Builders of packaging, labelling and assembly machines need a small servo motor for axes that start, stop and reverse many times a second. The motor's own rotor must take little of the torque. They want one cable for both power and feedback, because two cables per axis fill the machine's chains and cabinets.

The product is a low-inertia brushless servo motor with a keyed shaft, without a brake, for a 400 V class drive. It runs without a fan in air of 40 °C, bolted to a metal plate. After a power cut it must still know its position. The drive reads position and winding temperature over one wire pair, which also supplies 7 to 12 V. Fitters must be able to turn the cable outlet to suit the machine, and to replace a damaged connector without cutting leads.

The maker of these components has its own press, moulding, machining, winding and assembly lines with a toolroom, and regular suppliers of castings, forgings, profiles, sintered, rubber and sheet parts, electronics and standard parts.

| Need | Target or limit |
|---|---|
| Volume | 20,000 a year |
| Torque | 0.93 N m at stall, 2.69 N m peak |
| Output | 540 W at 8,000 rpm |
| Rotor inertia | at most 2.5 × 10⁻⁵ kg m² |
| Radial load, middle of shaft end | 157 N at 4,000 rpm; 245 N at worst |
| Bearing life | 20,000 h |
| Position | steps of 0.01° or finer, absolute over 2,000 turns |
| Length behind mounting face, connector facing the shaft end | 230 mm |
| Section | 65 mm square; 110 mm high over the connector |
| Mass | 2.0 kg |
| Connector | M23 × 1, turns through at least 270° |
| Mounting, FF63 | pilot 40 mm, four 5.8 mm holes on 63 mm; M5 heads of 8.5 mm on the motor's side |
| Shaft end | 9 × 20 mm, key 3 × 3 mm, M3 end thread |
| Protection | IP50; must accept a 12 × 28 × 7 mm lip seal |

---

### What the shaft has to do

At 8,000 rpm, or 838 rad/s, 540 W is 0.64 N m. Stall at 0.93 N m is therefore the hotter duty for the copper, and top speed is the harder one for voltage, core loss and magnet retention.

The belt pull acts 10 mm ahead of the mounting face. With bearing centres 15.5 and 141.9 mm behind that face, 245 N becomes 245 × 151.9 / 126.4 = 294 N at the front bearing and 49 N at the rear. The running load of 157 N gives 189 and 32 N.

### How slim a rotor

At equal stress in the air gap, torque follows diameter squared times length, while inertia follows the fourth power of diameter times length. The inertia and length limits box the rotor in from both sides.

| Choice | Taken | Alternative | Why the alternative loses |
|---|---|---|---|
| Rotor | 24 mm over its band, 70 mm core | 30 mm, 45 mm core | about 2.7 × 10⁻⁵ kg m², over the limit |
| | | 20 mm, 101 mm core | body grows by 31 mm to 239 mm, over the limit with the leads' room as drawn |
| Winding | one coil per tooth, 9 slots, 6 poles | coils that span a pole | each end spans 18 mm and crosses its neighbours; a tooth coil stands only 8.4 mm past the core |
| Frame | extruded tube with cast ends | die-cast pot | 1° of draft over 155 mm takes 2.7 mm, against a 3.5 mm wall |
| Encoder | front sunk into the rear shield | wholly behind it | at least 8.7 mm longer |

### Turns, volts and watts

Each tooth carries an estimated 0.47 mWb. On 4.2 × 70 mm of steel that is 1.6 T. Three coils of 58 turns in series give 174 turns a phase:

- Torque constant: 1.5 × 3 pole pairs × 174 × 0.47 mWb × √2 = 0.52 N m/A.
- Stall: 0.93 / 0.52 = 1.8 A. Peak is 5.2 A before saturation, so I allow 6 A.
- Voltage between lines at 8,000 rpm: about 250 V, which leaves a 400 V drive room to control current.
- Copper loss at stall: 3 × 1.8² × 3.3 Ω = 32 W cold, about 43 W hot.

There is no fan, so the heat must leave through the core, the housing and the flange. Epoxy fills the space round the coils. The core is shrunk into the housing by 0.09 mm, of which 0.03 mm remains at 125 °C. I estimate a winding temperature near 100 °C at stall, depending on the customer's plate. A PT1000 between two coil ends reports it through the encoder.

### The shaft is the rotor's iron

A separate iron sleeve would add a piece and a fit. Instead the shaft keeps its bar diameter of 20 mm along the core and has six milled flats. Ribs between the flats space twelve glued magnets in two rows.

At top speed a 7 g magnet pulls outward with 0.007 × 838² × 0.0100 = 49 N. If the glue held nothing, the 0.2 mm aramid band would carry about 7 MPa. The running gap is 0.5 mm. Brass rings at both ends give metal for balancing. They stand 0.2 mm proud of the band, so they touch the stator first if the rotor is pulled aside on its way in.

### Bearings that let the rotor in from the front

The front bearing is a 6201, held axially by shoulders and two retaining rings. The rear is a 608. Its 22 mm outside passes the 25 mm stator bore, so the finished rotor goes in after the shield and leads are in place.

At 100 °C the aluminium housing outgrows the shaft between the bearings by about 126 × 11.4 × 10⁻⁶ × 80 = 0.11 mm. The rear bearing therefore slides, pushed forward by a wave spring at 78 N/mm × 0.7 mm = 55 N. An O-ring in its seat keeps the outer ring from creeping round.

### Encoder, leads and a connector that turns

The bought optical encoder gives 18 bits a turn over 4,096 turns. It is absolute, so it still knows its position after a power cut. One wire pair carries its data, the winding temperature and its 7 to 12 V supply. Its hub is drawn onto a 1:10 taper. A thin spring plate stops the case from turning but gives to run-out and shaft growth.

Three phase leads pass through a slit bush in the shield and under the encoder to a four-pole socket below the connector's hole. The earth lead joins there from its own screw on the shield. The connector carries power and data plugs on slack leads, so it comes off without cutting anything. Its elbow turns through 325° between stops.

### Making 20,000 a year

| Piece | Material | Process, and what it asks of the shape |
|---|---|---|
| Housing | aluminium 6063-T6 | extruded, sawn, bored; one section throughout |
| Flange, shield, cover | aluminium A380 | die-cast, then machined; draft, and stock on fits |
| Shaft | 42CrMo4 | turned, milled, ground between centres |
| Balance rings | brass C360 | turned from bar |
| Laminations | M270-35A | progressive die, coated; 4 million a year |
| End insulators | PPS-GF40 | injection moulded; gate on a rim flat |
| Socket holder | PBT-GF30 V0 | injection moulded |
| Connection board | FR4 | four copper layers: three strings and a star point |
| Spring plate | stainless 301 | stamped flat |
| Lead bush | silicone | pressed in a mould |

Bearings, encoder, connector, magnets, key, seals, springs and screws are bought.

### Order of assembly and service

1. Bond the core, insulate and wind it, and solder on the board.
2. Heat the housing to 180 °C, lower the stator in from the rear, and pot it.
3. Draw the leads through the shield and screw it on. Fit the bush and earth lug.
4. Press the rings on the shaft, glue the magnets, wind the band and balance. Add the flange with its bearing, then the rear bearing.
5. Guide the rotor in from the front between centres, against the magnets' pull.
6. Fit encoder, socket holder, cover, connector, key and label.

The encoder can be replaced once connector, cover and holder are off. The stator is potted in, so it is replaced together with its housing.

### Does it meet the brief?

| Target | Verdict |
|---|---|
| 20,000 a year | processes suit it; not costed |
| 0.93 N m at stall, 40 °C | to be tested: winding near 100 °C by estimate |
| 2.69 N m peak | to be tested, for saturation |
| 540 W at 8,000 rpm | voltage suffices; heating to be tested |
| Inertia 2.5 × 10⁻⁵ | met: 1.9 × 10⁻⁵ kg m² (magnets and core 1.4, the rest 0.5) |
| 157 and 245 N | met: about 54 MPa at worst in the shaft, with peak torque; a notch factor of 3 makes that 162 MPa, against about 300 MPa in reversed bending for 42CrMo4 even when annealed |
| 20,000 h | fatigue met: over 80,000 h at 4,000 rpm for either bearing, spring load included; grease to be tested |
| Position | met: 360° / 2¹⁸ = 0.0014° steps, 4,096 turns |
| Length 230 mm | met: 208.2 mm with label |
| Section 65 mm, height 110 mm | met: 55 mm and 96.3 mm |
| Mass 2.0 kg | met: first estimate 1.5 kg; adding up the pieces gives about 1.7 kg |
| Connector M23 × 1, turns 270° | met: M23 × 1, 325°; friction to be tested |
| FF63 mounting, shaft end | met: 40 mm pilot, four 5.8 mm holes on 63 mm, 10 mm reliefs for the 8.5 mm heads; 9 × 20 mm end, 3 × 3 mm key, M3 thread |
| IP50, optional seal | to be tested; the 28 mm seal seat is provided |

Weak spots:

- The connector's two front screw holes leave 0.96 mm of metal above the cover's bore. This stays open until trial covers are tapped and tightened; if the metal gives, the holes must be shallower.
- The shield's screw threads leave 1.2 mm to the housing's rear bore, and 0.5 mm at its chamfered mouth. Also open: if tightening distorts the bore, the screws must move outward.
- About 15 mm between the resin and the rear bearing's hub serves only the leads, so the motor could be shorter.
- Turned to the rear, the connector reaches about 230 mm behind the mounting face; turned sideways, it stands 17.5 mm out past the flange.

design.py (build123d, millimetres) builds the pieces and their assembly, and ends with product, the parts list, where each made piece names the folder of its shop programs. Its other words: bodies: what moves as one, the first standing still; joins: how the copies of a body hold; joints: a tree, each at 0 in the pose drawn; holds_by: the pair that keeps a setting, or hand, or load; flexible: thin and springy; stops: copies that meet at the end of a range; cables: drawn only; order: each copy with the way it comes from, and how far; show: about six seconds of the product at work; stands: false if it is held, hung or bolted down; mounted: what a wall, door or bench holds; part_of: the larger machine; in_place: wound, tied or threaded where it sits; yearly: how many are made in a year; spec: the ratings, loads, sizes and flows of such a product; drives: what moves each axis; tools: tool points with their payload. Part 1 of 2:

FILE: design.py
"""Low-inertia brushless servo motor, IEC flange FF63: 0.93 N m, 8000 rpm, one M23 connector for power and feedback.

Pieces on the motor's axis are built with z along the shaft toward the rear and y toward the connector.
"""
from functools import cache
from math import atan2, cos, degrees, radians, sin, tan

from build123d import *


# Frame
FRAME = 55
AXIS_HEIGHT = FRAME / 2
FLANGE_SCREW_R, FLANGE_SCREW_ANGLES = 27, (60, 120, 210, 330)  # M3; the shield's own screws stand in line with them
COVER_SCREW_R, COVER_SCREW_ANGLES = 28, (30, 150, 240, 300)
DRAFT, CORE_DRAFT = 1, 2  # degrees, outside and inside of the die castings
ROOT_R = 0.6  # inside corners of the castings
STOCK = 0.6  # on the castings' machined faces
LEAD_IN, BREAK = 0.5, 0.2
RELIEF_L, RELIEF_DEPTH = 2, 0.2  # undercut DIN 509 E at each fitted shoulder
M3, M3_CLEAR, M3_TAP_DRILL, M3_HEAD_SEAT, M3_HEAD_DEPTH = 3, 3.4, 2.5, 6, 3.2
DRILL_POINT = 140
CORD, GROOVE_W, GROOVE_DEPTH = 1.5, 2, 1.15  # O-rings and their grooves
THIN_CORD, THIN_GROOVE_W, THIN_GROOVE_DEPTH = 1, 1.3, 0.8

# Front flange: IEC 60072 FF63
FLANGE_T, FLANGE_CORNER = 9, 5
BOLT_CIRCLE, BOLT_HOLE = 63, 5.8
PILOT_D, PILOT_H = 40, 2.1
SEAL_SEAT_D, SEAL_SEAT_Z = 28, 8  # takes a DIN 3760 lip seal 12 x 28 x 7, all of it over the full journal
LIP_D = 22
FRONT_BEARING = (12, 32, 10, 18.4)  # 6201: bore, outside, width, inner ring
FRONT_BEARING_Z = 10.5
FRONT_SEAT_D = FRONT_BEARING[1] + 0.02  # retaining compound fills the gap: the outer ring neither creeps nor shunts
FRONT_BEARING_END = FRONT_BEARING_Z + FRONT_BEARING[2]
BORE_RING_GROOVE, BORE_RING_T = (33.7, 1.3), 1.2  # DIN 472 32 x 1.2: diameter, width
FRONT_HUB_D, FRONT_HUB_END = 36.6, 24.5
SPIGOT_L, SPIGOT_BORE, SPIGOT_PLAY = 6, 42.5, 0.04
SPIGOT_GROOVE = 2  # from the joint face to the O-ring's groove
POCKET_FLOOR, CORED_D, CORED_FLOOR = 6, 4.4, 2.5

# Housing
HOUSING_Z, HOUSING_L = FLANGE_T, 155
RELIEF_R = 5  # round the mounting bolts' heads
FLUTE_AT, FLUTE_W, FLUTE_DEPTH = 8, 8, 1.6
EDGE_R, LOBE_R = 1.5, 2.5
FRONT_BORE, STATOR_D, REAR_BORE, EXTRUDED_BORE = 47, 48, 48.6, 45.6  # the three seats are bored in line
SHRINK = 0.09  # the stator's interference; 0.03 is left at 125 C, and at 180 C it drops in with 0.09 of play
PORT_THREAD, PORT_DRILL = 9, 11  # depths

# Stator: 9 slots, needle wound
SLOTS, SHEETS, SHEET_T = 9, 200, 0.35  # a sheet with its insulating coat and glue
STACK_Z, STACK_L = 38, SHEETS * SHEET_T
STACK_END = STACK_Z + STACK_L
HALF_PITCH = 180 / SLOTS
TEETH = [270 + 2 * HALF_PITCH * k for k in range(-1, SLOTS - 1)]  # degrees; phases U V W U V W U V W
STATOR_BORE, TOOTH_W, SLOT_MOUTH, SLOT_CORNER = 25, 4.2, 2.3, 0.4
SHOE_BACK, YOKE_FACE = 13.3, 20.5  # along a tooth, from the axis
PEG_R, PEG_HOLE, PEG_D, PEG_L, PEGS, INDEX_NOTCH = 21.8, 1.6, 1.5, 2, 3, 1.6
LINER_T, LINER_HEM, LINER_OVERLAP, LINER_PLAY = 0.2, 12.8, 1.6, 0.1  # its hems line the slot's mouth, its ends reach into the insulators
WEDGE_T, WEDGE_FROM, WEDGE_OVERLAP = 0.3, 2.7, 4  # thickness; from a tooth's middle to the wedge's head; past the core
COIL_FROM, COIL_TO = SHOE_BACK + LINER_T + WEDGE_T, YOKE_FACE - LINER_T - LINER_PLAY
NEEDLE_LANE = 1.8  # between the two coils of a slot, for a needle of 1.3
SADDLE_R = TOOTH_W / 2 + LINER_T
INSULATOR_D, INSULATOR_BORE, PLATE_T, WALL_T, WALL_H = 46.4, 25.2, 2, 1.4, 8.5
GATE_FLAT = 22.8  # from the axis to a flat on the insulator's rim, which leaves the gate's vestige 0.7 of room in the housing
HORN_W, HORN_H = 5, 7
TERMINAL_R, TERMINAL_ANGLE, TERMINAL_D, TERMINAL_L, TERMINAL_SUNK, TERMINAL_PRESS, BLOCK_W = 21.7, 8.5, 1, 8, 3.5, 0.01, 2.5
WIRE_D, WRAP_TURNS = 0.5, 3  # over the enamel; round a terminal
BOARD_H, BOARD_T, BOARD_D, BOARD_BORE = 10.5, 1.6, 47, 26
BOARD_Z = STACK_END + BOARD_H
STANDOFF, PILOT_PEG_D, PILOT_PEG_L, PILOT_HOLE = (3.2, 2.2), 1.5, 3.4, 1.7
PILOT_TEETH = TEETH[1], TEETH[5]  # not opposite each other: the board goes on one way only
TERMINAL_HOLE, LEAD_HOLE, LEAD_PAD_R = 1.3, 1.2, 16.8
SENSOR_D, SENSOR_L, SENSOR_R, SENSOR_ANGLE, SENSOR_HOLE = 1.8, 6, 17, TEETH[2] + HALF_PITCH, 2
POTTING_COVER = 2  # resin over the board
LEAD_D, SENSOR_LEAD_D, DATA_D = 1.3, 0.6, 0.7

# Rotor: 6 poles in two rows, on seats milled in the shaft
POLES, MAGNET_ROWS = 6, 2
CORE_D, SEAT_R, MAGNETS_D, MAGNET_W, MAGNET_PLAY = 20, 8.4, 23.6, 8.6, 0.1  # the core keeps the bright bar's diameter
MAGNET_PITCH = STACK_L / MAGNET_ROWS
POLE_ANGLES = range(90, 450, 360 // POLES)
BAND_T, GLUE = 0.2, 0.03
BALANCE_BORE, BALANCE_D, BALANCE_T = 16.5, 24.4, 3.5  # proud of the band, so that the band can't touch the stator on its way in
ROTOR_PRESS = 0.05  # H7/v6: the brass grows more than the shaft, and stays tight on a hot rotor

# Rear shield: a cup that reaches into the housing, with the bearing ahead of its web and the encoder's front in it
SHIELD_Z, SHIELD_T = HOUSING_Z + HOUSING_L, 5
SHIELD_HEAD_DEPTH = 1.8  # takes an ISO 7380 button head under the cover, and leaves its screw over one diameter of grip
REAR_BEARING = (8, 22, 7, 12.5)  # 608
CUP_D, CUP_BORE, WEB_Z, WEB_T = 44.4, 41.4, -14, 3
REAR_HUB_D, SEAT_DEPTH, SHAFT_HOLE = 26, 10, 14
SEAT_Z = WEB_Z - WEB_T
HUB_TIP = SEAT_Z - SEAT_DEPTH
FLOAT_PLAY, SPRING_GAP = 0.02, 1.6
WAVE_D, WAVE_T, WAVE_PRELOAD, WAVE_SPLIT = (17, 21.8), 0.35, 0.7, 10  # 78 N/mm, 950 MPa; it grows into its split (degrees)
REAR_BEARING_Z = SHIELD_Z + SEAT_Z - SPRING_GAP - REAR_BEARING[2]
CREEP_RING_Z = SEAT_Z - SPRING_GAP - REAR_BEARING[2] / 2  # an O-ring lets the outer ring slide, but not turn
COVER_SEAT_D, COVER_SPIGOT_L, COVER_GROOVE = 45, 4.5, 1.5
SPIGOT_END = SHIELD_T + COVER_SPIGOT_L
POST_R, POST_W, POST_Z, POST_THREAD, POST_DRILL = 16, 7, -5, 6.5, 7.5  # M2.5
PASSAGE_Y, PASSAGE_L, PASSAGE_W, PASSAGE_CORNER = -16, 13.6, 4.8, 0.8  # lets the power socket through
BUSH_GRIP, BUSH_RIM, BUSH_RIM_T, BUSH_PITCH, BUSH_SLIT, BUSH_BARB, BUSH_NOSE = 0.2, 1, 1.2, 2.7, 1, 0.8, 2
EARTH_AT, EARTH_BOSS_D, EARTH_Z, LUG_ANGLE = (-13.5, -7.5), 7, -10.5, -54
LUG_T, LUG_REACH, LUG_BARREL_D, WASHER_T = 0.8, 9, 3.2, 0.4

# Encoder cover
COVER_Z, COVER_L, COVER_FLANGE_T = SHIELD_Z + SHIELD_T, 39, 4
COVER_D, COVER_WALL, COVER_EDGE = 49.6, 2.6, 1.5
COVER_SEAT_L = 5.5
PAD_W, PAD_CORNER, PAD_BLEND = 29, 2.5, 2
SWIVEL_Y = 185
PAD_HOLE, PAD_THREAD, PAD_DRILL = 19, 5.5, 6.3  # both plugs go in through the hole
LABEL = (30, 20, 0.2)

# Shaft
SHAFT_END_D, SHAFT_END_L = 9, 20
END_THREAD, END_DRILL, CENTRE_D, CENTRE_RELIEF = 10, 12, 5.3, (3.2, 2.6)  # centre holes DIN 332-D M3, with 60 degree seats
KEY, KEY_L, KEYWAY_L, KEYWAY_DEPTH, KEYWAY_W = 3, 13, 14, 1.8, 2.98  # DIN 6885 3 x 3, P9
SHAFT_RING_GROOVE, SHAFT_RING_T = (11.5, 1.1), 1  # DIN 471 12 x 1
BEARING_PRESS = 0.007  # k5
COLLAR_D, REAR_NECK_D, STUB_D = 16.2, 11, 7.8
TAPER_D, TAPER_L, TAPER = 7.6, 10, 0.1  # 1:10

# Encoder
SPRING_PLATE_Z, SPRING_PLATE_T = SHIELD_Z + POST_Z, 0.25
SPRING_HUB_D, SPRING_PLATE_BORE, LEAF_W, BRACE_W, EAR_W, EAR_ROOT = 17, 10, 0.8, 2.4, 5, 0.6
POST_CLEAR, FOOT_CLEAR = 2.9, 2.2
ENCODER_SCREW_R, ENCODER_FOOT, FOOT_THREAD = 12.75, 1, 5
ENCODER_Z, ENCODER_D, ENCODER_L, ENCODER_NOTCH = SPRING_PLATE_Z + SPRING_PLATE_T + ENCODER_FOOT, 36, 24, 6.4
HUB_D, HUB_L = 12, 18
TAPER_Z = ENCODER_Z
SHAFT_REAR = TAPER_Z + TAPER_L
ENCODER_END = ENCODER_Z + ENCODER_L
PLUG, PLUG_SUNK, PLUG_PROUD, PLUG_PITCH = (5, 3.4), 5, 5, 1.5
DATA_PLUG_Z, SENSOR_PLUG_AT = 19.5, (11, -8)  # under the pad's hole; in the encoder's back

# Power socket, and its holder behind the encoder
SOCKET, SOCKET_FROM, SOCKET_TOP, SOCKET_PITCH, SOCKET_CATCH, SOCKET_PLAY = (12.4, 4.2), 4, 20, 3, 0.4, 0.1
POWER_PLUG_L, TOWER_W, TOWER_L = 7, 2.4, 6
SOCKET_POLES = [SOCKET_PITCH * k for k in (-1.5, -0.5, 0.5, 1.5)]  # earth, U, V, W
HOLDER_Z, HOLDER_D, HOLDER_T, HOLDER_PLAY = ENCODER_END + 0.5, 43, 1.5, 0.1
SOCKET_Z = HOLDER_Z + HOLDER_T + SOCKET[1] / 2
LEG_BORE, LEG_W, LEG_END, LEG_DRAFT = 37.4, 8, POST_Z - 3, 0.5
BRIDGE_Y, BRIDGE_W, COMB_Y, COMB_H, NOTCH_W, NOTCH_Y, STAY_D = 8, 5, -6, 3.5, 18, -15, 3.4

# M23 x 1 right-angle receptacle; z up from the pad, the mouth toward -y
BASE_W, BASE_T, BASE_CORNER, BASE_COLLAR_D, BASE_H, BASE_SCREWS = 28, 5.5, 2.5, 28, 12, 22.6
SWIVEL_D, SWIVEL_BORE, SWIVEL_PLAY, BASE_BORE, BASE_LIP, LUG_H = 21, 16, 0.1, 17, 2.5, 1.5
BEAD_Z, BEAD_H, BEAD = 5, 1, 0.5
SWIVEL_GROOVE_Z, BASE_RING_D = 8, 21
SWIVEL_RANGE = (-100, 225)
LUG_ARC = (360 - SWIVEL_RANGE[1] + SWIVEL_RANGE[0]) / 2
NECK_D, ELBOW_W, ELBOW_CORNER, ELBOW_BACK, ELBOW_FRONT = 24.5, 25, 10.5, 13.2, 25
WAIST_W, WAIST_R = 19.4, 9
BARREL_Z, RIB_W, RIB_TOP = 27.5, 9, 41.3
BARREL_COLLAR_D, BARREL_COLLAR_L, BARREL_THREAD_D, BARREL_NOSE_D, BARREL_NOSE_L, BARREL_L = 26.5, 3, 23, 21.4, 4, 19.5
BARREL_FLAT = 10.9
BARREL_TAIL_D, BARREL_TAIL_L, BARREL_PRESS, INSERT_RIM = 22.5, 4, 0.04, 2
INSERT_D, INSERT_WALL, INSERT_PROUD, INSERT_DEPTH = 20, 0.8, 0.5, 12
MOUTH = BARREL_L + INSERT_PROUD
INSERT_L = MOUTH + BARREL_TAIL_L + INSERT_RIM
PIN_SET_BACK, EARTH_SET_BACK = 1.5, 0.3  # earth makes first and breaks last
PIN_L, PIN_NOSE, PIN_COLLAR_AT = 20, 11.5, 14  # the crimps end 4.5 deep in the insert: 5 of creepage to the shell
POWER_PINS = ((6.2, -0.4, EARTH_SET_BACK), (2.9, 4.6, PIN_SET_BACK), (-2.9, 4.6, PIN_SET_BACK), (-6.2, -0.4, PIN_SET_BACK))  # earth, U, V, W
EARTH_SPRING, EARTH_SPRING_Z, EARTH_SPRING_PRESS = (4.4, 2.4, 0.25), -20.3, 0.15  # from the earth pin to the barrel
SIGNAL_PINS = [(*at, PIN_SET_BACK) for at in ((0, 0), (0, -3.6), (0, -7.2), (-4, -5.6), (4, -5.6))]
COIL_UP_R, COIL_UP_FROM, COIL_UP_PITCH = 5, 6, 17  # the leads' slack: a turn or more in the elbow's neck
COIL_UP_STEP, COIL_UP_SPREAD = 75, 6  # degrees between a lead's points; degrees further round for each mm that its contact lies across


def slope(angle):
    return tan(radians(angle))


def polar(r, angle):
    return r * cos(radians(angle)), r * sin(radians(angle))


FRONT_PORTS = [polar(FLANGE_SCREW_R, angle) for angle in FLANGE_SCREW_ANGLES]
COVER_PORTS = [polar(COVER_SCREW_R, angle) for angle in COVER_SCREW_ANGLES]


def section(*points):
    """Half section of a round piece, from (diameter, z) corners."""
    with BuildSketch(Plane.XZ) as half:
        Polygon(*[(d / 2, z) for d, z in points], align=None)
    return half.sketch


def band(inside, outside, z0, z1):
    """Half section of a plain ring."""
    return section((inside, z0), (outside, z0), (outside, z1), (inside, z1))


def tapped_hole(d, drill, thread, depth):
    """A blind tapped hole down from z = 0, with its chamfer and the drill's point."""
    with BuildPart() as hole:
        point = drill / 2 / slope(DRILL_POINT / 2)
        revolve(section((0, 0), (d + 0.4, 0), (d, -0.2), (d, -thread), (drill, -thread), (drill, -depth), (0, -depth - point)), Axis.Z)
    return hole.part


def is_corner(vertex, edges):
    """Whether the edges that end at the vertex meet at an angle."""
    first, last = (edge % end for edge in edges for end in (0, 1) if (edge @ end - Vector(vertex)).length < 0.001)
    return first.cross(last).length > 0.1


def frame_outline():
    """Section of the housing: flat top and bottom, bolt reliefs in the corners, two flutes a side."""
    bolt = polar(BOLT_CIRCLE / 2, 45)[0]
    flute_r = (FLUTE_W**2 / 4 + FLUTE_DEPTH**2) / (2 * FLUTE_DEPTH)
    with BuildSketch() as outline:
        Rectangle(FRAME, FRAME)
        with GridLocations(2 * (bolt + RELIEF_R), 2 * (bolt + RELIEF_R), 2, 2):
            RectangleRounded(4 * RELIEF_R, 4 * RELIEF_R, RELIEF_R, mode=Mode.SUBTRACT)
        with GridLocations(FRAME + 2 * (flute_r - FLUTE_DEPTH), 2 * FLUTE_AT, 2, 2):
            Circle(flute_r, mode=Mode.SUBTRACT)
        fillet([v for v in outline.vertices() if abs(v.X) > FRAME / 2 - 0.01], EDGE_R)
        fillet([v for v in outline.vertices() if abs(v.Y) > FRAME / 2 - 0.01], LOBE_R)
    return outline.sketch


def end_plate(top):
    """Cast plate of the housing's outline, drafted from the die's parting up to top."""
    parting = Plane.XY.offset(-STOCK)
    with BuildPart() as plate:
        extrude(parting * frame_outline(), top + STOCK)
        draft(plate.faces().sort_by(Axis.Z)[1:-1], parting, DRAFT)
    return plate.part


def undercut(d, shoulder, way, length=RELIEF_L):
    """Corners of the relief where a seat of diameter d, running along way, meets its shoulder."""
    floor = d - 2 * RELIEF_DEPTH
    return [(d, shoulder - way * length), (floor, shoulder - way * (length - RELIEF_DEPTH / slope(15))), (floor, shoulder)]


def spigot(d, root, tip, groove, width=GROOVE_W, depth=GROOVE_DEPTH):
    """Outside corners of a spigot from its root to its tip, with an O-ring groove and a lead-in."""
    way, d = (1 if tip > root else -1), d - SPIGOT_PLAY
    near, far, floor = root + way * groove, root + way * (groove + width), d + SPIGOT_PLAY - 2 * depth
    return [(d, root), (d, near), (floor, near), (floor, far), (d, far), (d, tip - way * LEAD_IN), (d - 2 * LEAD_IN, tip)]


@cache
def front_flange_casting():
    tip = FLANGE_T + SPIGOT_L + STOCK
    with BuildPart() as casting:
        with BuildSketch(Plane.XY.offset(-STOCK)):
            RectangleRounded(FRAME, FRAME, FLANGE_CORNER)
        extrude(amount=FLANGE_T + 2 * STOCK, taper=DRAFT)
        with BuildSketch(Plane.XY.offset(-STOCK)):
            Circle(PILOT_D / 2 + STOCK)
        extrude(amount=-PILOT_H, taper=CORE_DRAFT)
        with BuildSketch(Plane.XY.offset(FLANGE_T + STOCK)):
            Circle(FRONT_BORE / 2 + STOCK)
        extrude(amount=SPIGOT_L, taper=CORE_DRAFT)
        # Ring pocket between spigot and hub
        with BuildSketch(Plane.XY.offset(tip)):
            Circle(SPIGOT_BORE / 2)
        extrude(amount=POCKET_FLOOR - tip, taper=CORE_DRAFT, mode=Mode.SUBTRACT)
        hub_root = FRONT_HUB_D + 2 * (FRONT_HUB_END + STOCK - POCKET_FLOOR) * slope(CORE_DRAFT)
        revolve(section((0, POCKET_FLOOR), (hub_root, POCKET_FLOOR), (FRONT_HUB_D, FRONT_HUB_END + STOCK), (0, FRONT_HUB_END + STOCK)), Axis.Z)
        fillet([e for e in casting.edges().filter_by(GeomType.CIRCLE) if abs(e.center().Z - POCKET_FLOOR) < 0.01], 0.8)
        # Cored holes that thin the plate under the housing's lobes, and leads for the screw holes
        for places, d, floor in ((COVER_PORTS, CORED_D, CORED_FLOOR), (FRONT_PORTS, M3_CLEAR - STOCK, M3_HEAD_DEPTH)):
            with BuildSketch(Plane.XY.offset(FLANGE_T + STOCK)):
                with Locations(*places):
                    Circle(d / 2)
            extrude(amount=floor - FLANGE_T - STOCK, taper=CORE_DRAFT, mode=Mode.SUBTRACT)
        # Cored seal seat, lip and bearing seat
        seal, lip, seat = (d - STOCK for d in (SEAL_SEAT_D, LIP_D, FRONT_BEARING[1]))
        revolve(section((0, -PILOT_H - STOCK), (seal, -PILOT_H - STOCK), (seal - 0.8, SEAL_SEAT_Z - STOCK), (lip, SEAL_SEAT_Z - STOCK), (lip - 0.4, FRONT_BEARING_Z + STOCK),
                        (seat - 1, FRONT_BEARING_Z + STOCK), (seat, FRONT_HUB_END + STOCK), (0, FRONT_HUB_END + STOCK)), Axis.Z, mode=Mode.SUBTRACT)
        with BuildSketch(Plane.XY.offset(-STOCK)):
            with PolarLocations(BOLT_CIRCLE / 2, 4, 45):
                Circle((BOLT_HOLE - STOCK) / 2)
        extrude(amount=FLANGE_T + 2 * STOCK, taper=CORE_DRAFT, mode=Mode.SUBTRACT)
    return casting.part


FLANGE_FRONT = [(2 * FRAME, 0), (PILOT_D, 0), (PILOT_D, LEAD_IN - PILOT_H), (PILOT_D - 2 * LEAD_IN, -PILOT_H), (SEAL_SEAT_D + 2 * LEAD_IN, -PILOT_H),
                (SEAL_SEAT_D, LEAD_IN - PILOT_H), (SEAL_SEAT_D, SEAL_SEAT_Z), (LIP_D, SEAL_SEAT_Z)]
FLANGE_SEAT = [(LIP_D, FRONT_BEARING_Z), (FRONT_SEAT_D, FRONT_BEARING_Z), (FRONT_SEAT_D, FRONT_HUB_END - LEAD_IN), (FRONT_SEAT_D + 2 * LEAD_IN, FRONT_HUB_END)]
FLANGE_SPIGOT = spigot(FRONT_BORE, FLANGE_T, FLANGE_T + SPIGOT_L, SPIGOT_GROOVE)


def make_front_flange():
    between = (FRONT_HUB_D + SPIGOT_BORE) / 2
    with BuildPart() as flange:
        add(front_flange_casting())
        # Turned faces
        revolve(section(*FLANGE_FRONT, *FLANGE_SEAT, (between, FRONT_HUB_END), (between, FLANGE_T + SPIGOT_L),
                        *FLANGE_SPIGOT[::-1], (2 * FRAME, FLANGE_T)), Axis.Z, mode=Mode.INTERSECT)
        revolve(band(0, BORE_RING_GROOVE[0], FRONT_BEARING_END, FRONT_BEARING_END + BORE_RING_GROOVE[1]), Axis.Z, mode=Mode.SUBTRACT)
        with Locations(Plane.XY.rotated((0, 180, 0))):
            with PolarLocations(BOLT_CIRCLE / 2, 4, 45):
                Hole(BOLT_HOLE / 2)
            with Locations(*FRONT_PORTS):
                CounterBoreHole(M3_CLEAR / 2, M3_HEAD_SEAT / 2, M3_HEAD_DEPTH)
    return flange.part


STATOR_STOP, STATOR_ENTRY = STACK_Z - HOUSING_Z, STACK_END - HOUSING_Z + LEAD_IN
ENTRY_L, MOUTH_L = (REAR_BORE - STATOR_D) / 2 / slope(30), LEAD_IN / slope(30)
HOUSING_BORE = [(FRONT_BORE + 2 * LEAD_IN, 0), (FRONT_BORE, MOUTH_L), (FRONT_BORE, STATOR_STOP), (STATOR_D, STATOR_STOP), (STATOR_D, STATOR_ENTRY),
                (REAR_BORE, STATOR_ENTRY + ENTRY_L), (REAR_BORE, HOUSING_L - MOUTH_L), (REAR_BORE + 2 * LEAD_IN, HOUSING_L)]


def make_housing():
    port = tapped_hole(M3, M3_TAP_DRILL, PORT_THREAD, PORT_DRILL)
    with BuildPart() as housing:
        extrude(frame_outline(), HOUSING_L)
        revolve(section((0, 0), *HOUSING_BORE, (0, HOUSING_L)), Axis.Z, mode=Mode.SUBTRACT)
        with Locations(Plane.XY.rotated((0, 180, 0))):
            with Locations(*FRONT_PORTS):
                add(port, mode=Mode.SUBTRACT)
        with Locations(Plane.XY.offset(HOUSING_L)):
            with Locations(*FRONT_PORTS, *COVER_PORTS):
                add(port, mode=Mode.SUBTRACT)
    return housing.part


def passage_outline(grow=0):
    with BuildSketch() as outline:
        RectangleRounded(PASSAGE_L + 2 * grow, PASSAGE_W + 2 * grow, PASSAGE_CORNER + grow)
    return outline.sketch


def cup_bore(z):
    """Diameter of the shield's cast cup."""
    return CUP_BORE - 2 * (SPIGOT_END + STOCK - z) * slope(CORE_DRAFT)


def passage_core():
    with BuildPart() as core:
        with BuildSketch(Plane.XY.offset(SEAT_Z - 2 * ROOT_R)):
            with Locations((0, PASSAGE_Y)):
                add(passage_outline())
        extrude(amount=WEB_T + 4 * ROOT_R, taper=-DRAFT)
    return core.part


@cache
def rear_shield_casting():
    rear, hub_tip, lean = SPIGOT_END + STOCK, HUB_TIP - STOCK, 2 * slope(CORE_DRAFT)
    with BuildPart() as casting:
        add(end_plate(SHIELD_T + STOCK))
        # Spigots for housing and cover
        with BuildSketch(Plane.XY.offset(-STOCK)):
            Circle(REAR_BORE / 2 + STOCK)
        extrude(amount=STOCK - SPIGOT_L, taper=CORE_DRAFT)
        with BuildSketch(Plane.XY.offset(SHIELD_T + STOCK)):
            Circle(COVER_SEAT_D / 2 + STOCK)
        extrude(amount=COVER_SPIGOT_L, taper=CORE_DRAFT)
        # Cup and bearing hub
        revolve(section((0, -SPIGOT_L), (CUP_D - (SPIGOT_L + SEAT_Z) * lean, -SPIGOT_L), (CUP_D, SEAT_Z), (REAR_HUB_D + (SEAT_Z - hub_tip) * lean, SEAT_Z),
                        (REAR_HUB_D, hub_tip), (0, hub_tip)), Axis.Z)
        seat = REAR_BEARING[1] - STOCK
        revolve(section((0, hub_tip), (seat, hub_tip), (seat - 0.8, SEAT_Z - STOCK), (SHAFT_HOLE, SEAT_Z - STOCK), (SHAFT_HOLE + 0.4, WEB_Z),
                        (cup_bore(WEB_Z), WEB_Z), (CUP_BORE, rear), (0, rear)), Axis.Z, mode=Mode.SUBTRACT)
        fillet([e for e in casting.edges().filter_by(GeomType.CIRCLE) if abs(e.arc_center.X) < 0.01 and SHAFT_HOLE < 2 * e.radius - 1 < REAR_BORE - 2
                and min(abs(e.arc_center.Z - z) for z in (SEAT_Z, WEB_Z, -SPIGOT_L)) < 0.01], ROOT_R)
        # Posts for the encoder's spring plate, and the step for the earth screw
        with BuildSketch(Plane.XY.offset(WEB_Z)):
            with PolarLocations(POST_R + POST_W, 2):
                SlotCenterToCenter(2 * POST_W, POST_W)
            Circle(CUP_BORE / 2 + 0.5, mode=Mode.INTERSECT)
        extrude(amount=POST_Z + STOCK - WEB_Z, taper=CORE_DRAFT)
        with BuildSketch(Plane.XY.offset(WEB_Z)):
            with Locations((EARTH_AT[0] + EARTH_BOSS_D / 2, EARTH_AT[1] - EARTH_BOSS_D / 2)):
                RectangleRounded(2 * EARTH_BOSS_D, 2 * EARTH_BOSS_D, EARTH_BOSS_D / 2 - 0.5, align=(Align.MAX, Align.MIN))
            Circle(CUP_BORE / 2, mode=Mode.INTERSECT)
        extrude(amount=EARTH_Z - WEB_Z, taper=CORE_DRAFT)
        add(passage_core(), mode=Mode.SUBTRACT)
    return casting.part


REAR_SEAT_D, POST_TRIM_D = REAR_BEARING[1] + FLOAT_PLAY, cup_bore(POST_Z) - 0.8
SHIELD_SEAT = [(REAR_SEAT_D + 2 * LEAD_IN, HUB_TIP), (REAR_SEAT_D, HUB_TIP + 2 * LEAD_IN), (REAR_SEAT_D, SEAT_Z), (0, SEAT_Z)]
CREEP_GROOVE = REAR_BEARING[1] + 2 * THIN_GROOVE_DEPTH, CREEP_RING_Z - THIN_GROOVE_W / 2, CREEP_RING_Z + THIN_GROOVE_W / 2
SHIELD_SPIGOT = spigot(REAR_BORE, 0, -SPIGOT_L, SPIGOT_GROOVE)
COVER_SPIGOT = spigot(COVER_SEAT_D, SHIELD_T, SPIGOT_END, COVER_GROOVE, THIN_GROOVE_W, THIN_GROOVE_DEPTH)


def make_rear_shield():
    post_hole = tapped_hole(2.5, 2.05, POST_THREAD, POST_DRILL)
    with BuildPart() as shield:
        add(rear_shield_casting())
        # Turned faces
        revolve(section((2 * FRAME, 0), *SHIELD_SPIGOT, (SHIELD_SPIGOT[-1][0], HUB_TIP), *SHIELD_SEAT, (0, POST_Z), (POST_TRIM_D, POST_Z), (POST_TRIM_D, SPIGOT_END),
                        *COVER_SPIGOT[::-1], (2 * FRAME, SHIELD_T)), Axis.Z, mode=Mode.INTERSECT)
        revolve(band(0, *CREEP_GROOVE), Axis.Z, mode=Mode.SUBTRACT)
        with Locations(Plane.XY.offset(SHIELD_T)):
            with Locations(*FRONT_PORTS):
                CounterBoreHole(M3_CLEAR / 2, M3_HEAD_SEAT / 2, SHIELD_HEAD_DEPTH)
            with Locations(*COVER_PORTS):
                Hole(M3_CLEAR / 2)
        with Locations(Plane.XY.offset(POST_Z)):
            with PolarLocations(POST_R, 2):
                add(post_hole, mode=Mode.SUBTRACT)
        with Locations((*EARTH_AT, EARTH_Z)):
            Hole(M3 / 2, EARTH_Z - SEAT_Z + ROOT_R)
    return shield.part


PAD_AT = SWIVEL_Y - COVER_Z
COVER_BORE = COVER_SEAT_D - STOCK
PAD = Plane((0, FRAME / 2, PAD_AT), x_dir=(1, 0, 0), z_dir=(0, 1, 0))


def encoder_room():
    """The inside of the cover, as the die's core forms it"""
    with BuildPart() as room:
        with BuildSketch(Plane.XY.offset(-STOCK)):
            Circle(COVER_BORE / 2)
        extrude(amount=COVER_L - COVER_WALL + STOCK, taper=(DRAFT + CORE_DRAFT) / 2)
        fillet(room.edges().group_by(Axis.Z)[-1], COVER_EDGE)
    return room.part


def lead_hole_core(above):
    """The slide that cores the pad's hole, from that far above the pad"""
    with BuildPart() as slide:
        with BuildSketch(PAD.offset(above)):
            Circle(PAD_HOLE / 2 - STOCK + above * slope(CORE_DRAFT))
        extrude(amount=-above - FRAME / 4, taper=CORE_DRAFT)
    return slide.part


@cache
def encoder_cover_casting():
    spread, top = 2 * (COVER_FLANGE_T + STOCK) * slope(DRAFT), FRAME / 2 + 2 * STOCK
    with BuildPart() as casting:
        # Cup, blended into the connector's pad, which has stock on its top
        with BuildSketch(Plane.XY.offset(-STOCK)) as outline:
            Circle((COVER_D + spread) / 2)
            with Locations((0, top)):
                RectangleRounded(PAD_W + 1, top, PAD_CORNER, align=(Align.CENTER, Align.MAX))
            fillet([v for v in outline.vertices() if is_corner(v, outline.edges())], PAD_BLEND)
        extrude(amount=COVER_L + STOCK, taper=DRAFT)
        fillet(casting.edges().group_by(Axis.Z)[-1], COVER_EDGE)
        add(end_plate(COVER_FLANGE_T))
        add([encoder_room(), lead_hole_core(2)], mode=Mode.SUBTRACT)
    return casting.part


COVER_SEAT = [(COVER_SEAT_D + 2 * LEAD_IN, 0), (COVER_SEAT_D, 2 * LEAD_IN), (COVER_SEAT_D, COVER_SEAT_L), (0, COVER_SEAT_L)]


def make_encoder_cover():
    pad_hole = tapped_hole(M3, M3_TAP_DRILL, PAD_THREAD, PAD_DRILL)
    with BuildPart() as cover:
        add(encoder_cover_casting())
        revolve(section((0, -1), (2 * FRAME, -1), (2 * FRAME, 0), *COVER_SEAT), Axis.Z, mode=Mode.SUBTRACT)
        split(bisect_by=PAD, keep=Keep.BOTTOM)
        with Locations(*COVER_PORTS):
            Hole(M3_CLEAR / 2)
        with Locations(PAD):
            CounterSinkHole(PAD_HOLE / 2, PAD_HOLE / 2 + LEAD_IN, FRAME / 4, 90)
            with GridLocations(BASE_SCREWS, BASE_SCREWS, 2, 2):
                add(pad_hole, mode=Mode.SUBTRACT)
    return cover.part


ROTOR_FROM, ROTOR_TO = STACK_Z - BALANCE_T, STACK_END + BALANCE_T
FRONT_JOURNAL_D, REAR_JOURNAL_D, RING_SEAT_D = FRONT_BEARING[0] + BEARING_PRESS, REAR_BEARING[0] + BEARING_PRESS, BALANCE_BORE + ROTOR_PRESS
REAR_JOURNAL_END = REAR_BEARING_Z + REAR_BEARING[2] + LEAD_IN
TAPER_TIP_D = TAPER_D - TAPER * TAPER_L
TAPER_START = TAPER_Z - (STUB_D - TAPER_D) / TAPER
SHAFT_FRONT = [(SHAFT_END_D - 2 * LEAD_IN, -SHAFT_END_L), (SHAFT_END_D, LEAD_IN - SHAFT_END_L), *undercut(SHAFT_END_D, 0, 1),
               (FRONT_JOURNAL_D - 2 * LEAD_IN, 0), (FRONT_JOURNAL_D, 2 * LEAD_IN), *undercut(FRONT_JOURNAL_D, FRONT_BEARING_END, 1),
               (COLLAR_D - 2 * BREAK, FRONT_BEARING_END), (COLLAR_D, FRONT_BEARING_END + BREAK), (COLLAR_D, ROTOR_FROM - 3 * LEAD_IN),
               (RING_SEAT_D, ROTOR_FROM - LEAD_IN), *undercut(RING_SEAT_D, STACK_Z, 1, RELIEF_L / 2), (CORE_D - 2 * BREAK, STACK_Z), (CORE_D, STACK_Z + BREAK)]
SHAFT_BACK = [(CORE_D, STACK_END - BREAK), (CORE_D - 2 * BREAK, STACK_END), *undercut(RING_SEAT_D, STACK_END, -1, RELIEF_L / 2)[::-1],
              (RING_SEAT_D, ROTOR_TO + LEAD_IN), (REAR_NECK_D, ROTOR_TO + 5), (REAR_NECK_D, REAR_BEARING_Z - BREAK), (REAR_NECK_D - 2 * BREAK, REAR_BEARING_Z),
              *undercut(REAR_JOURNAL_D, REAR_BEARING_Z, -1)[::-1], (REAR_JOURNAL_D, REAR_JOURNAL_END), (STUB_D, REAR_JOURNAL_END + LEAD_IN),
              (STUB_D, TAPER_START), (TAPER_TIP_D, SHAFT_REAR)]
MAGNET_SEAT_W = MAGNET_W + MAGNET_PLAY


def centre_hole():
    """DIN 332-D: a 60 degree seat and a relief ahead of the thread, down from z = 0."""
    relief, deep = CENTRE_RELIEF
    with BuildPart() as hole:
        add(tapped_hole(M3, M3_TAP_DRILL, END_THREAD, END_DRILL))
        revolve(section((0, 0), (CENTRE_D, 0), (relief, (relief - CENTRE_D) / 2 / slope(30)), (relief, -deep), (0, -deep - relief / 2 / slope(DRILL_POINT / 2))), Axis.Z)
    return hole.part


def make_shaft():
    end_hole = centre_hole()
    with BuildPart() as shaft:
        revolve(section((0, -SHAFT_END_L), *SHAFT_FRONT, *SHAFT_BACK, (0, SHAFT_REAR)), Axis.Z)
        # A seat for each pole, with ribs between them that space the magnets
        with BuildSketch(Plane.XY.offset(STACK_Z)):
            with PolarLocations(SEAT_R, POLES, POLE_ANGLES[0]):
                Rectangle(CORE_D / 2, MAGNET_SEAT_W, align=(Align.MIN, Align.CENTER))
        extrude(amount=STACK_L, mode=Mode.SUBTRACT)
        revolve(band(SHAFT_RING_GROOVE[0], COLLAR_D, FRONT_BEARING_Z - SHAFT_RING_GROOVE[1], FRONT_BEARING_Z), Axis.Z, mode=Mode.SUBTRACT)
        with Locations(Location((0, 0, -SHAFT_END_L), (0, 180, 0)), Location((0, 0, SHAFT_REAR))):
            add(end_hole, mode=Mode.SUBTRACT)
        # Keyway, open to the shaft's end
        with BuildSketch(Plane.XZ.offset(SHAFT_END_D / 2 - KEYWAY_DEPTH)):
            with Locations((0, -SHAFT_END_L)):
                SlotCenterToCenter(2 * KEYWAY_L, KEYWAY_W, rotation=90)
        extrude(amount=KEY, mode=Mode.SUBTRACT)
    return shaft.part


def beside_tooth(along, across, side):
    """A point of the slot that lies on +x, measured along and across the tooth on that side of it."""
    c, s = polar(1, HALF_PITCH)
    return along * c + across * s, side * (along * s - across * c)


def slot_corners(inset=0, start=STATOR_BORE / 2 - 1):
    """Corners of the slot on +x, that far clear of the steel, from one side of its mouth round to the other."""
    c, s = polar(1, HALF_PITCH)
    shoe, flank, yoke, mouth = SHOE_BACK + inset, TOOTH_W / 2 + inset, YOKE_FACE - inset, SLOT_MOUTH / 2 - inset
    half = [(shoe, (shoe * s - mouth) / c), (shoe, flank), (yoke, flank)]
    return [(start, -mouth), *(beside_tooth(*p, -1) for p in half), (yoke / c, 0), *(beside_tooth(*p, 1) for p in half[::-1]), (start, mouth)]


def rounded(corners, radii):
    """A polygon with the corners of the given numbers rounded."""
    with BuildSketch() as outline:
        Polygon(*corners, align=None)
        for k, radius in radii.items():
            fillet(outline.vertices().sort_by_distance((*corners[k], 0))[0], radius)
    return outline.sketch


SLOT = slot_corners()
SLOT_BENDS = range(2, 7)
FIRST_SLOT = TEETH[0] + HALF_PITCH
PEG_PLACES = [polar(PEG_R, tooth) for tooth in TEETH[1::SLOTS // PEGS]]
INDEX_AT = polar(STATOR_D / 2, TEETH[0])  # the stacking, winding and shrinking fixtures key into this notch
TERMINAL_ALONG, TERMINAL_ACROSS = polar(TERMINAL_R, TERMINAL_ANGLE)
TERMINALS = [polar(TERMINAL_R, tooth + side * TERMINAL_ANGLE) for tooth in TEETH for side in (-1, 1)]
PILOT_PLACES = [polar(TERMINAL_ALONG, tooth) for tooth in PILOT_TEETH]


def make_lamination():
    slot = rounded(SLOT, dict.fromkeys(SLOT_BENDS, SLOT_CORNER))
    with BuildPart() as lamination:
        with BuildSketch():
            Circle((STATOR_D + SHRINK) / 2)
            Circle(STATOR_BORE / 2, mode=Mode.SUBTRACT)
            with PolarLocations(0, SLOTS, FIRST_SLOT):
                add(slot, mode=Mode.SUBTRACT)
            with Locations(*PEG_PLACES):
                Circle(PEG_HOLE / 2, mode=Mode.SUBTRACT)
            with Locations(INDEX_AT):
                Circle(INDEX_NOTCH / 2, mode=Mode.SUBTRACT)
        extrude(amount=SHEET_T)
    return lamination.part


@cache
def make_slot_liner():
    radii = dict.fromkeys(SLOT_BENDS, SLOT_CORNER) | dict.fromkeys((len(SLOT) + k for k in SLOT_BENDS), SLOT_CORNER - LINER_T)
    with BuildPart() as liner:
        extrude(rounded(slot_corners(0, LINER_HEM) + slot_corners(LINER_T, LINER_HEM)[::-1], radii), STACK_L + 2 * LINER_OVERLAP, dir=(0, 0, 1))
    return liner.part


@cache
def make_slot_wedge():
    """Its head shuts the slot's mouth behind the liner's lips, and its stem parts the two phases."""
    c, s = polar(1, HALF_PITCH)
    face = SHOE_BACK + LINER_T
    half = [beside_tooth(face, WEDGE_FROM, 1), beside_tooth(COIL_FROM, WEDGE_FROM, 1), ((COIL_FROM - WEDGE_T * s) / c, WEDGE_T), (COIL_TO / c - WEDGE_T, WEDGE_T)]
    with BuildPart() as wedge:
        with BuildSketch():
            Polygon((face / c, 0), *[(x, -y) for x, y in half], *half[::-1], align=None)
        extrude(amount=STACK_L + 2 * WEDGE_OVERLAP)
    return wedge.part


@cache
def make_end_insulator():
    slot = rounded(slot_corners(-LINER_PLAY), dict.fromkeys(SLOT_BENDS, SLOT_CORNER))
    with BuildPart() as tooth:
        # Saddle that the turns run over, and the horn that keeps them out of the bore
        with BuildSketch(Plane.YZ.offset(COIL_FROM - 0.4)):
            with Locations((0, PLATE_T)):
                Circle(SADDLE_R)
                Rectangle(2 * SADDLE_R, SADDLE_R, align=(Align.CENTER, Align.MAX), mode=Mode.SUBTRACT)
        extrude(amount=COIL_TO - COIL_FROM + 0.8)
        with BuildSketch(Plane.XY.offset(PLATE_T)):
            with Locations((COIL_FROM, 0)):
                Rectangle(COIL_FROM - INSULATOR_BORE / 2, HORN_W, align=(Align.MAX, Align.CENTER))
        extrude(amount=HORN_H - PLATE_T, taper=DRAFT)
        # Block for the coil's two terminals, and between them a standoff for the board
        with BuildSketch(Plane.XY.offset(PLATE_T)):
            with Locations((TERMINAL_ALONG, 0)):
                SlotCenterToCenter(2 * TERMINAL_ACROSS, BLOCK_W, rotation=90)
        extrude(amount=WALL_H - PLATE_T, taper=DRAFT)
        with BuildSketch(Plane.XY.offset(WALL_H)):
            with Locations((TERMINAL_ALONG, 0)):
                SlotOverall(*STANDOFF, rotation=90)
        extrude(amount=BOARD_H - WALL_H, taper=DRAFT)
    with BuildPart() as pilot:
        straight = PILOT_PEG_L - LEAD_IN
        revolve(section((0, 0), (PILOT_PEG_D, 0), (PILOT_PEG_D - 2 * straight * slope(DRAFT), straight), (PILOT_PEG_D / 2, PILOT_PEG_L), (0, PILOT_PEG_L)), Axis.Z)
    with BuildPart() as insulator:
        with BuildSketch():
            Circle(INSULATOR_D / 2)
            with Locations((0, -GATE_FLAT)):
                Rectangle(INSULATOR_D, INSULATOR_D, align=(Align.CENTER, Align.MAX), mode=Mode.SUBTRACT)
            Circle(INSULATOR_BORE / 2, mode=Mode.SUBTRACT)
            with PolarLocations(0, SLOTS, FIRST_SLOT):
                add(slot, mode=Mode.SUBTRACT)
        extrude(amount=PLATE_T)
        with BuildPart():
            for flat, lean, mode in ((COIL_TO + WALL_T, DRAFT, Mode.ADD), (COIL_TO, -DRAFT, Mode.SUBTRACT)):
                with BuildSketch(Plane.XY.offset(PLATE_T)):
                    RegularPolygon(flat, SLOTS, major_radius=False, rotation=FIRST_SLOT)
                extrude(amount=WALL_H - PLATE_T, taper=lean, mode=mode)
        with PolarLocations(0, SLOTS, TEETH[0]):
            add(tooth.part)
        with BuildSketch():
            with Locations(*PEG_PLACES):
                Circle(PEG_D / 2)
        extrude(amount=-PEG_L, taper=DRAFT)
        # Pilots that find the board before the terminals do
        with Locations(*[(*at, BOARD_H) for at in PILOT_PLACES]):
            add(pilot.part)
        with Locations(*[(*at, WALL_H) for at in TERMINALS]):
            Hole((TERMINAL_D - TERMINAL_PRESS) / 2, TERMINAL_SUNK)
    return insulator.part


@cache
def make_terminal_pin():
    """Its knurled foot bites into the insulator; drawn smooth"""
    with BuildPart() as pin:
        Cylinder(TERMINAL_D / 2, TERMINAL_L, align=(Align.CENTER, Align.CENTER, Align.MIN))
        chamfer(pin.edges().filter_by(GeomType.CIRCLE), 0.3)
    return pin.part


@cache
def make_coil():
    """58 turns round the tooth that lies on +x, with each end wrapped round a terminal; the turns are one body"""
    straight, middle = STACK_L + 2 * PLATE_T, (0, STACK_L / 2)
    top, leaves = STACK_L + WALL_H, COIL_TO - 2 * WIRE_D
    with BuildPart() as coil:
        for along in (COIL_FROM, COIL_TO):
            with BuildSketch(Plane.YZ.offset(along)):
                with Locations(middle):
                    SlotCenterToCenter(straight, 2 * along * slope(HALF_PITCH) - NEEDLE_LANE / cos(radians(HALF_PITCH)), rotation=90)
        loft(ruled=True)
        with BuildSketch(Plane.YZ):
            with Locations(middle):
                SlotCenterToCenter(straight, 2 * SADDLE_R, rotation=90)
        extrude(amount=STATOR_D, mode=Mode.SUBTRACT)
        for across in (-TERMINAL_ACROSS, TERMINAL_ACROSS):
            start, over = (leaves, across, STACK_L + PLATE_T + SADDLE_R), top + WRAP_TURNS * WIRE_D / 2
            with BuildLine():
                FilletPolyline(start, (leaves, across, over), (TERMINAL_ALONG - (TERMINAL_D + WIRE_D) / 2, across, over), radius=1.5 * WIRE_D)
            with BuildSketch(Plane(start)):
                Circle(WIRE_D / 2)
            sweep()
            with BuildSketch(Plane((TERMINAL_ALONG, across, top))):
                Circle(TERMINAL_D / 2 + WIRE_D)
                Circle(TERMINAL_D / 2 + GLUE, mode=Mode.SUBTRACT)
            extrude(amount=WRAP_TURNS * WIRE_D)
    return coil.part


LEAD_PADS = [polar(LEAD_PAD_R, tooth - TERMINAL_ANGLE) for tooth in TEETH[:3]]
SENSOR_AT = polar(SENSOR_R, SENSOR_ANGLE)


def make_connection_board():
    with BuildPart() as board:
        with BuildSketch():
            Circle(BOARD_D / 2)
            Circle(BOARD_BORE / 2, mode=Mode.SUBTRACT)
        extrude(amount=BOARD_T)
        for places, d in ((TERMINALS, TERMINAL_HOLE), (LEAD_PADS, LEAD_HOLE), (PILOT_PLACES, PILOT_HOLE), ([SENSOR_AT], SENSOR_HOLE)):
            with Locations(*places):
                Hole(d / 2)
    return board.part


@cache
def make_thermistor():
    """PT1000 in a double sleeve, its leads' end at z = 0."""
    with BuildPart() as bead:
        Cylinder(SENSOR_D / 2, SENSOR_L, align=(Align.CENTER, Align.CENTER, Align.MAX))
        fillet(bead.edges().group_by(Axis.Z)[0], 0.4 * SENSOR_D)
    return bead.part


def make_potting():
    """The resin as it sets round a mandrel in the housing; z = 0 is the core's front face."""
    board = STACK_L + BOARD_H
    top = board + BOARD_T + POTTING_COVER
    lane = [(STATOR_BORE / 2 - 1, NEEDLE_LANE / 2), beside_tooth(COIL_TO, COIL_TO * slope(HALF_PITCH) - NEEDLE_LANE / 2 / cos(radians(HALF_PITCH)), 1)]
    with BuildPart() as resin:
        revolve(band(STATOR_BORE, FRONT_BORE, -WALL_H - POTTING_COVER / 2, -PLATE_T), Axis.Z)
        revolve(band(STATOR_BORE, REAR_BORE, STACK_L + PLATE_T, top), Axis.Z)
        # Each slot's mouth and needle lane
        with BuildSketch(Plane.XY.offset(-PLATE_T)):
            with PolarLocations(0, SLOTS, FIRST_SLOT):
                Polygon(*[(x, -y) for x, y in lane], *lane[::-1], align=None)
            Circle(STATOR_BORE / 2, mode=Mode.SUBTRACT)
        extrude(amount=STACK_L + 2 * PLATE_T)
        revolve(band(BOARD_BORE, BOARD_D, board, board + BOARD_T), Axis.Z, mode=Mode.SUBTRACT)
        with Locations(Rot(0, 180, 0), Pos(0, 0, STACK_L)):
            add(make_end_insulator(), mode=Mode.SUBTRACT)
        with PolarLocations(0, SLOTS, TEETH[0]):
            add(make_coil(), mode=Mode.SUBTRACT)
        with Locations((0, 0, -WEDGE_OVERLAP)):
            with PolarLocations(0, SLOTS, FIRST_SLOT):
                add(make_slot_wedge(), mode=Mode.SUBTRACT)
        with BuildSketch(Plane.XY.offset(STACK_L + WALL_H - TERMINAL_SUNK)):
            with Locations(*TERMINALS):
                Circle(TERMINAL_D / 2 + 2 * GLUE)
        extrude(amount=TERMINAL_L, mode=Mode.SUBTRACT)
        with BuildSketch(Plane.XY.offset(-WALL_H)):
            with Locations(*TERMINALS):
                Circle(TERMINAL_D / 2 + 2 * GLUE)
        extrude(amount=TERMINAL_SUNK, mode=Mode.SUBTRACT)
        with Locations((*SENSOR_AT, board)):
            add(make_thermistor(), mode=Mode.SUBTRACT)
        with BuildSketch(Plane.XY.offset(board)):
            with Locations(*LEAD_PADS, SENSOR_AT):
                Circle(SENSOR_D / 2)
        extrude(amount=top - board, mode=Mode.SUBTRACT)
    return resin.part


def make_balance_ring():
    with BuildPart() as ring:
        revolve(section((BALANCE_BORE + 2 * LEAD_IN, 0), (BALANCE_D - 2 * BREAK, 0), (BALANCE_D, BREAK), (BALANCE_D, BALANCE_T - BREAK), (BALANCE_D - 2 * BREAK, BALANCE_T),
                        (BALANCE_BORE + 2 * LEAD_IN, BALANCE_T), (BALANCE_BORE, BALANCE_T - LEAD_IN), (BALANCE_BORE, LEAD_IN)), Axis.Z)
    return ring.part


def make_magnet():
    """Loaf magnet on +x: a flat foot, parallel sides and a round back."""
    with BuildPart() as magnet:
        with BuildSketch():
            Circle(MAGNETS_D / 2)
            with Locations((SEAT_R + GLUE, 0)):
                Rectangle(MAGNETS_D, MAGNET_W, align=(Align.MIN, Align.CENTER), mode=Mode.INTERSECT)
        extrude(amount=MAGNET_PITCH - MAGNET_PLAY)
    return magnet.part


def make_rotor_band():
    with BuildPart() as wrap:
        revolve(band(MAGNETS_D, MAGNETS_D + 2 * BAND_T, 0, STACK_L), Axis.Z)
    return wrap.part


def make_key():
    """DIN 6885 AB, from its square end at z = 0; y = 0 lies on the keyway's floor."""
    with BuildPart() as key:
        with BuildSketch(Plane.XZ):
            SlotOverall(2 * KEY_L, KEY, rotation=90)
            split(bisect_by=Plane.XZ, keep=Keep.BOTTOM)
        extrude(amount=KEY)
        chamfer(key.edges().group_by(Axis.Y)[0], BREAK)
    return key.part


def raceway(bore, outside):
    """Pitch radius and ball radius of a deep-groove bearing."""
    return (bore + outside) / 4, 0.15 * (outside - bore)

def inner_ring(bore, outside, width, land):
    with BuildPart() as ring:
        revolve(band(bore, land, 0, width), Axis.Z)
        chamfer(ring.edges().filter_by(GeomType.CIRCLE).group_by(SortBy.RADIUS)[0], 0.3)
        with Locations((0, 0, width / 2)):
            Torus(*raceway(bore, outside), mode=Mode.SUBTRACT)
    return ring.part


def outer_ring(bore, outside, width, land):
    """Outer ring with both seals; the balls are drawn as their track"""
    pitch, ball = raceway(bore, outside)
    with BuildPart() as ring:
        revolve(band(land + 0.1, outside, 0, width), Axis.Z)
        chamfer(ring.edges().filter_by(GeomType.CIRCLE).group_by(SortBy.RADIUS)[-1], 0.3)
        with Locations((0, 0, width / 2)):
            Torus(pitch, ball - 0.02)
        for z in (0, width - 0.3):
            revolve(band(land, 0.85 * outside, z, z + 0.3), Axis.Z, mode=Mode.SUBTRACT)
    return ring.part


def retaining_ring(groove, back, lug, eye, thickness, way):
    """DIN 471 (way = 1) or DIN 472 (way = -1) as it sits in its groove: widest at the back, with two lugs."""
    r, gap = groove / 2, 0.6 * lug
    with BuildPart() as ring:
        with BuildSketch():
            Circle(r)
            with Locations((0, -way * back / 4)):
                Circle(r + way * 0.75 * back, mode=Mode.ADD if way > 0 else Mode.SUBTRACT)
            eyes = [(side * (gap + lug) / 2, ((r + way * lug * 0.48) ** 2 - ((gap + lug) / 2) ** 2) ** 0.5) for side in (-1, 1)]
            with Locations(*eyes):
                Circle(lug / 2)
                Circle(eye / 2, mode=Mode.SUBTRACT)
            Circle(r, mode=Mode.SUBTRACT if way > 0 else Mode.INTERSECT)
            Rectangle(gap + lug / 2, groove, align=(Align.CENTER, Align.MIN), mode=Mode.SUBTRACT)
        extrude(amount=thickness)
    return ring.part


def make_shaft_ring():
    return retaining_ring(SHAFT_RING_GROOVE[0], 1.8, 3.3, 1.7, SHAFT_RING_T, 1)


def make_bore_ring():
    return retaining_ring(BORE_RING_GROOVE[0], 3.2, 5.4, 2.5, BORE_RING_T, -1)


def make_wave_spring():
    """A split ring of three waves, higher than the gap that it sits in."""
    rise, steps = (SPRING_GAP + WAVE_PRELOAD - WAVE_T) / 2, range(WAVE_SPLIT // 2, 360, WAVE_SPLIT)
    rims = [Spline([(*polar(d / 2, a), rise * (1 - cos(radians(3 * a)))) for a in steps]).edge() for d in WAVE_D]
    with BuildPart() as spring:
        add(Solid.extrude(Face.make_surface_from_curves(*rims), (0, 0, WAVE_T)))
    return spring.part


def o_ring(bore, cord=CORD):
    with BuildPart() as ring:
        Torus((bore + cord) / 2, cord / 2)
    return ring.part


BUSH_HOLES = [BUSH_PITCH * k for k in (-1.5, -0.5, 0.5, 1.5)]  # U, V, W, thermistor


def make_lead_bush():
    """z = 0 lies on the shield's web. The leads are pressed in through the slits, which the passage's wall then covers."""
    with BuildPart() as bush:
        with BuildSketch():
            with Locations((0, BUSH_RIM / 2)):
                RectangleRounded(PASSAGE_L + 2 * BUSH_RIM, PASSAGE_W + BUSH_RIM, 2 * BUSH_RIM)
        extrude(amount=BUSH_RIM_T)
        extrude(passage_outline(BUSH_GRIP), -WEB_T, taper=DRAFT)
        # Nose, with a barb at each end that catches behind the web
        for z, length, width in ((-WEB_T, PASSAGE_L + 2 * BUSH_BARB, PASSAGE_W - 0.4), (-WEB_T - BUSH_NOSE, PASSAGE_L - BUSH_BARB, PASSAGE_W - BUSH_BARB)):
            with BuildSketch(Plane.XY.offset(z)):
                SlotOverall(length, width)
        loft(ruled=True)
        with BuildSketch(Plane.XY.offset(BUSH_RIM_T)):
            with Locations(*[(x, 0) for x in BUSH_HOLES]):
                Circle(LEAD_D / 2)
                Rectangle(BUSH_SLIT, PASSAGE_W, align=(Align.CENTER, Align.MAX))
        extrude(amount=-BUSH_RIM_T - WEB_T - BUSH_NOSE, mode=Mode.SUBTRACT)
    return bush.part


def make_earth_lug():
    """DIN 46234 3-1, its barrel toward -x."""
    with BuildPart() as lug:
        with BuildSketch():
            Circle(M3_HEAD_SEAT / 2)
            Rectangle(LUG_REACH, LUG_BARREL_D - 1, align=(Align.MAX, Align.CENTER))
            Circle(1.6, mode=Mode.SUBTRACT)
        extrude(amount=LUG_T)
        for d, mode in ((LUG_BARREL_D, Mode.ADD), (LEAD_D + 0.1, Mode.SUBTRACT)):
            with BuildSketch(Plane.YZ.offset(-LUG_REACH)):
                with Locations((0, LUG_BARREL_D / 2 + 0.1)):
                    Circle(d / 2)
            extrude(amount=LUG_REACH / 2, mode=mode)
    return lug.part


def make_earth_washer():
    """DIN 6798 A 3.2, pressed flat."""
    with BuildPart() as washer:
        with BuildSketch():
            Circle(M3_HEAD_SEAT / 2)
            Circle(1.6, mode=Mode.SUBTRACT)
            with PolarLocations(M3_HEAD_SEAT / 2, 9):
                Rectangle(1.6, 0.3, mode=Mode.SUBTRACT)
        extrude(amount=WASHER_T)
    return washer.part


SPRING_PLATE_W = 2 * ENCODER_SCREW_R + LEAF_W


def make_spring_plate():
    """A braced square of four thin leaves: stiff against turning, but it gives to the shaft's run-out and growth."""
    with BuildPart() as plate:
        with BuildSketch() as outline:
            Rectangle(SPRING_PLATE_W, SPRING_PLATE_W)
            Rectangle(SPRING_PLATE_W - 2 * LEAF_W, SPRING_PLATE_W - 2 * LEAF_W, mode=Mode.SUBTRACT)
            for angle in (45, -45):
                Rectangle(2 * SPRING_PLATE_W, BRACE_W, rotation=angle)
            RectangleRounded(SPRING_PLATE_W, SPRING_PLATE_W, BRACE_W / 2, mode=Mode.INTERSECT)
            Circle(SPRING_HUB_D / 2)
            # Ears for the posts, pads for the encoder's feet
            with PolarLocations(POST_R, 2):
                Circle(EAR_W / 2)
                Rectangle(POST_R - ENCODER_SCREW_R, EAR_W, align=(Align.MAX, Align.CENTER))
            with PolarLocations(ENCODER_SCREW_R, 2, 90):
                Circle(EAR_W / 2)
            fillet([v for v in outline.vertices() if is_corner(v, outline.edges())], EAR_ROOT)
            Circle(SPRING_PLATE_BORE / 2, mode=Mode.SUBTRACT)
            with PolarLocations(POST_R, 2):
                Circle(POST_CLEAR / 2, mode=Mode.SUBTRACT)
            with PolarLocations(ENCODER_SCREW_R, 2, 90):
                Circle(FOOT_CLEAR / 2, mode=Mode.SUBTRACT)
        extrude(amount=SPRING_PLATE_T)
    return plate.part


@cache
def make_encoder_plug():
    """Two poles, with a key and a latch; z = 0 is its socket's mouth."""
    with BuildPart() as plug:
        with BuildSketch(Plane.XY.offset(-PLUG_SUNK)):
            Rectangle(*PLUG)
            with Locations((PLUG[0] / 4, PLUG[1] / 2)):
                Rectangle(1, 1.2)
        extrude(amount=PLUG_SUNK + PLUG_PROUD)
        with BuildSketch(Plane.YZ):
            with Locations((-PLUG[1] / 2, 1 - PLUG_SUNK)):
                Polygon((0, 0), (0, 1.5), (-0.4, 1.5), align=None)
        extrude(amount=PLUG[0] / 4, both=True)
    return plug.part


ENCODER_SOCKETS = [Location((0, ENCODER_D / 2, DATA_PLUG_Z), (-90, 0, 0)), Pos(*SENSOR_PLUG_AT, ENCODER_L)]  # data, thermistor


def make_encoder_case():
    with BuildPart() as case:
        Cylinder(ENCODER_D / 2, ENCODER_L, align=(Align.CENTER, Align.CENTER, Align.MIN))
        chamfer(case.edges().group_by(Axis.Z)[-1], 1)
        revolve(section((0, 0), (HUB_D + 0.1, 0), (HUB_D + 0.1, HUB_L + 0.1), (M3_HEAD_SEAT + 1, HUB_L + 0.1), (M3_HEAD_SEAT + 1, ENCODER_L), (0, ENCODER_L)), Axis.Z, mode=Mode.SUBTRACT)
        # Notches for the driver at the spring plate's screws
        with BuildSketch():
            with PolarLocations(POST_R + ENCODER_NOTCH, 2):
                SlotCenterToCenter(2 * ENCODER_NOTCH, ENCODER_NOTCH)
        extrude(amount=ENCODER_L, mode=Mode.SUBTRACT)
        with BuildSketch():
            with PolarLocations(ENCODER_SCREW_R, 2, 90):
                Circle(2.2)
        extrude(amount=-ENCODER_FOOT)
        with Locations(Pos(0, 0, -ENCODER_FOOT)):
            with PolarLocations(ENCODER_SCREW_R, 2, 90):
                Cylinder(1, FOOT_THREAD, align=(Align.CENTER, Align.CENTER, Align.MIN), mode=Mode.SUBTRACT)
        with Locations(*ENCODER_SOCKETS):
            add(make_encoder_plug(), mode=Mode.SUBTRACT)
    return case.part


def make_encoder_hub():
    deep = TAPER_L + 1
    with BuildPart() as hub:
        revolve(section((TAPER_D, 0), (HUB_D, 0), (HUB_D, HUB_L), (M3_CLEAR, HUB_L), (M3_CLEAR, deep), (TAPER_D - TAPER * deep, deep)), Axis.Z)
    return hub.part


BRIDGE_SPAN, BRIDGE_H = SOCKET[0] + 2 * SOCKET_PLAY, HOLDER_T + SOCKET[1] + SOCKET_PLAY
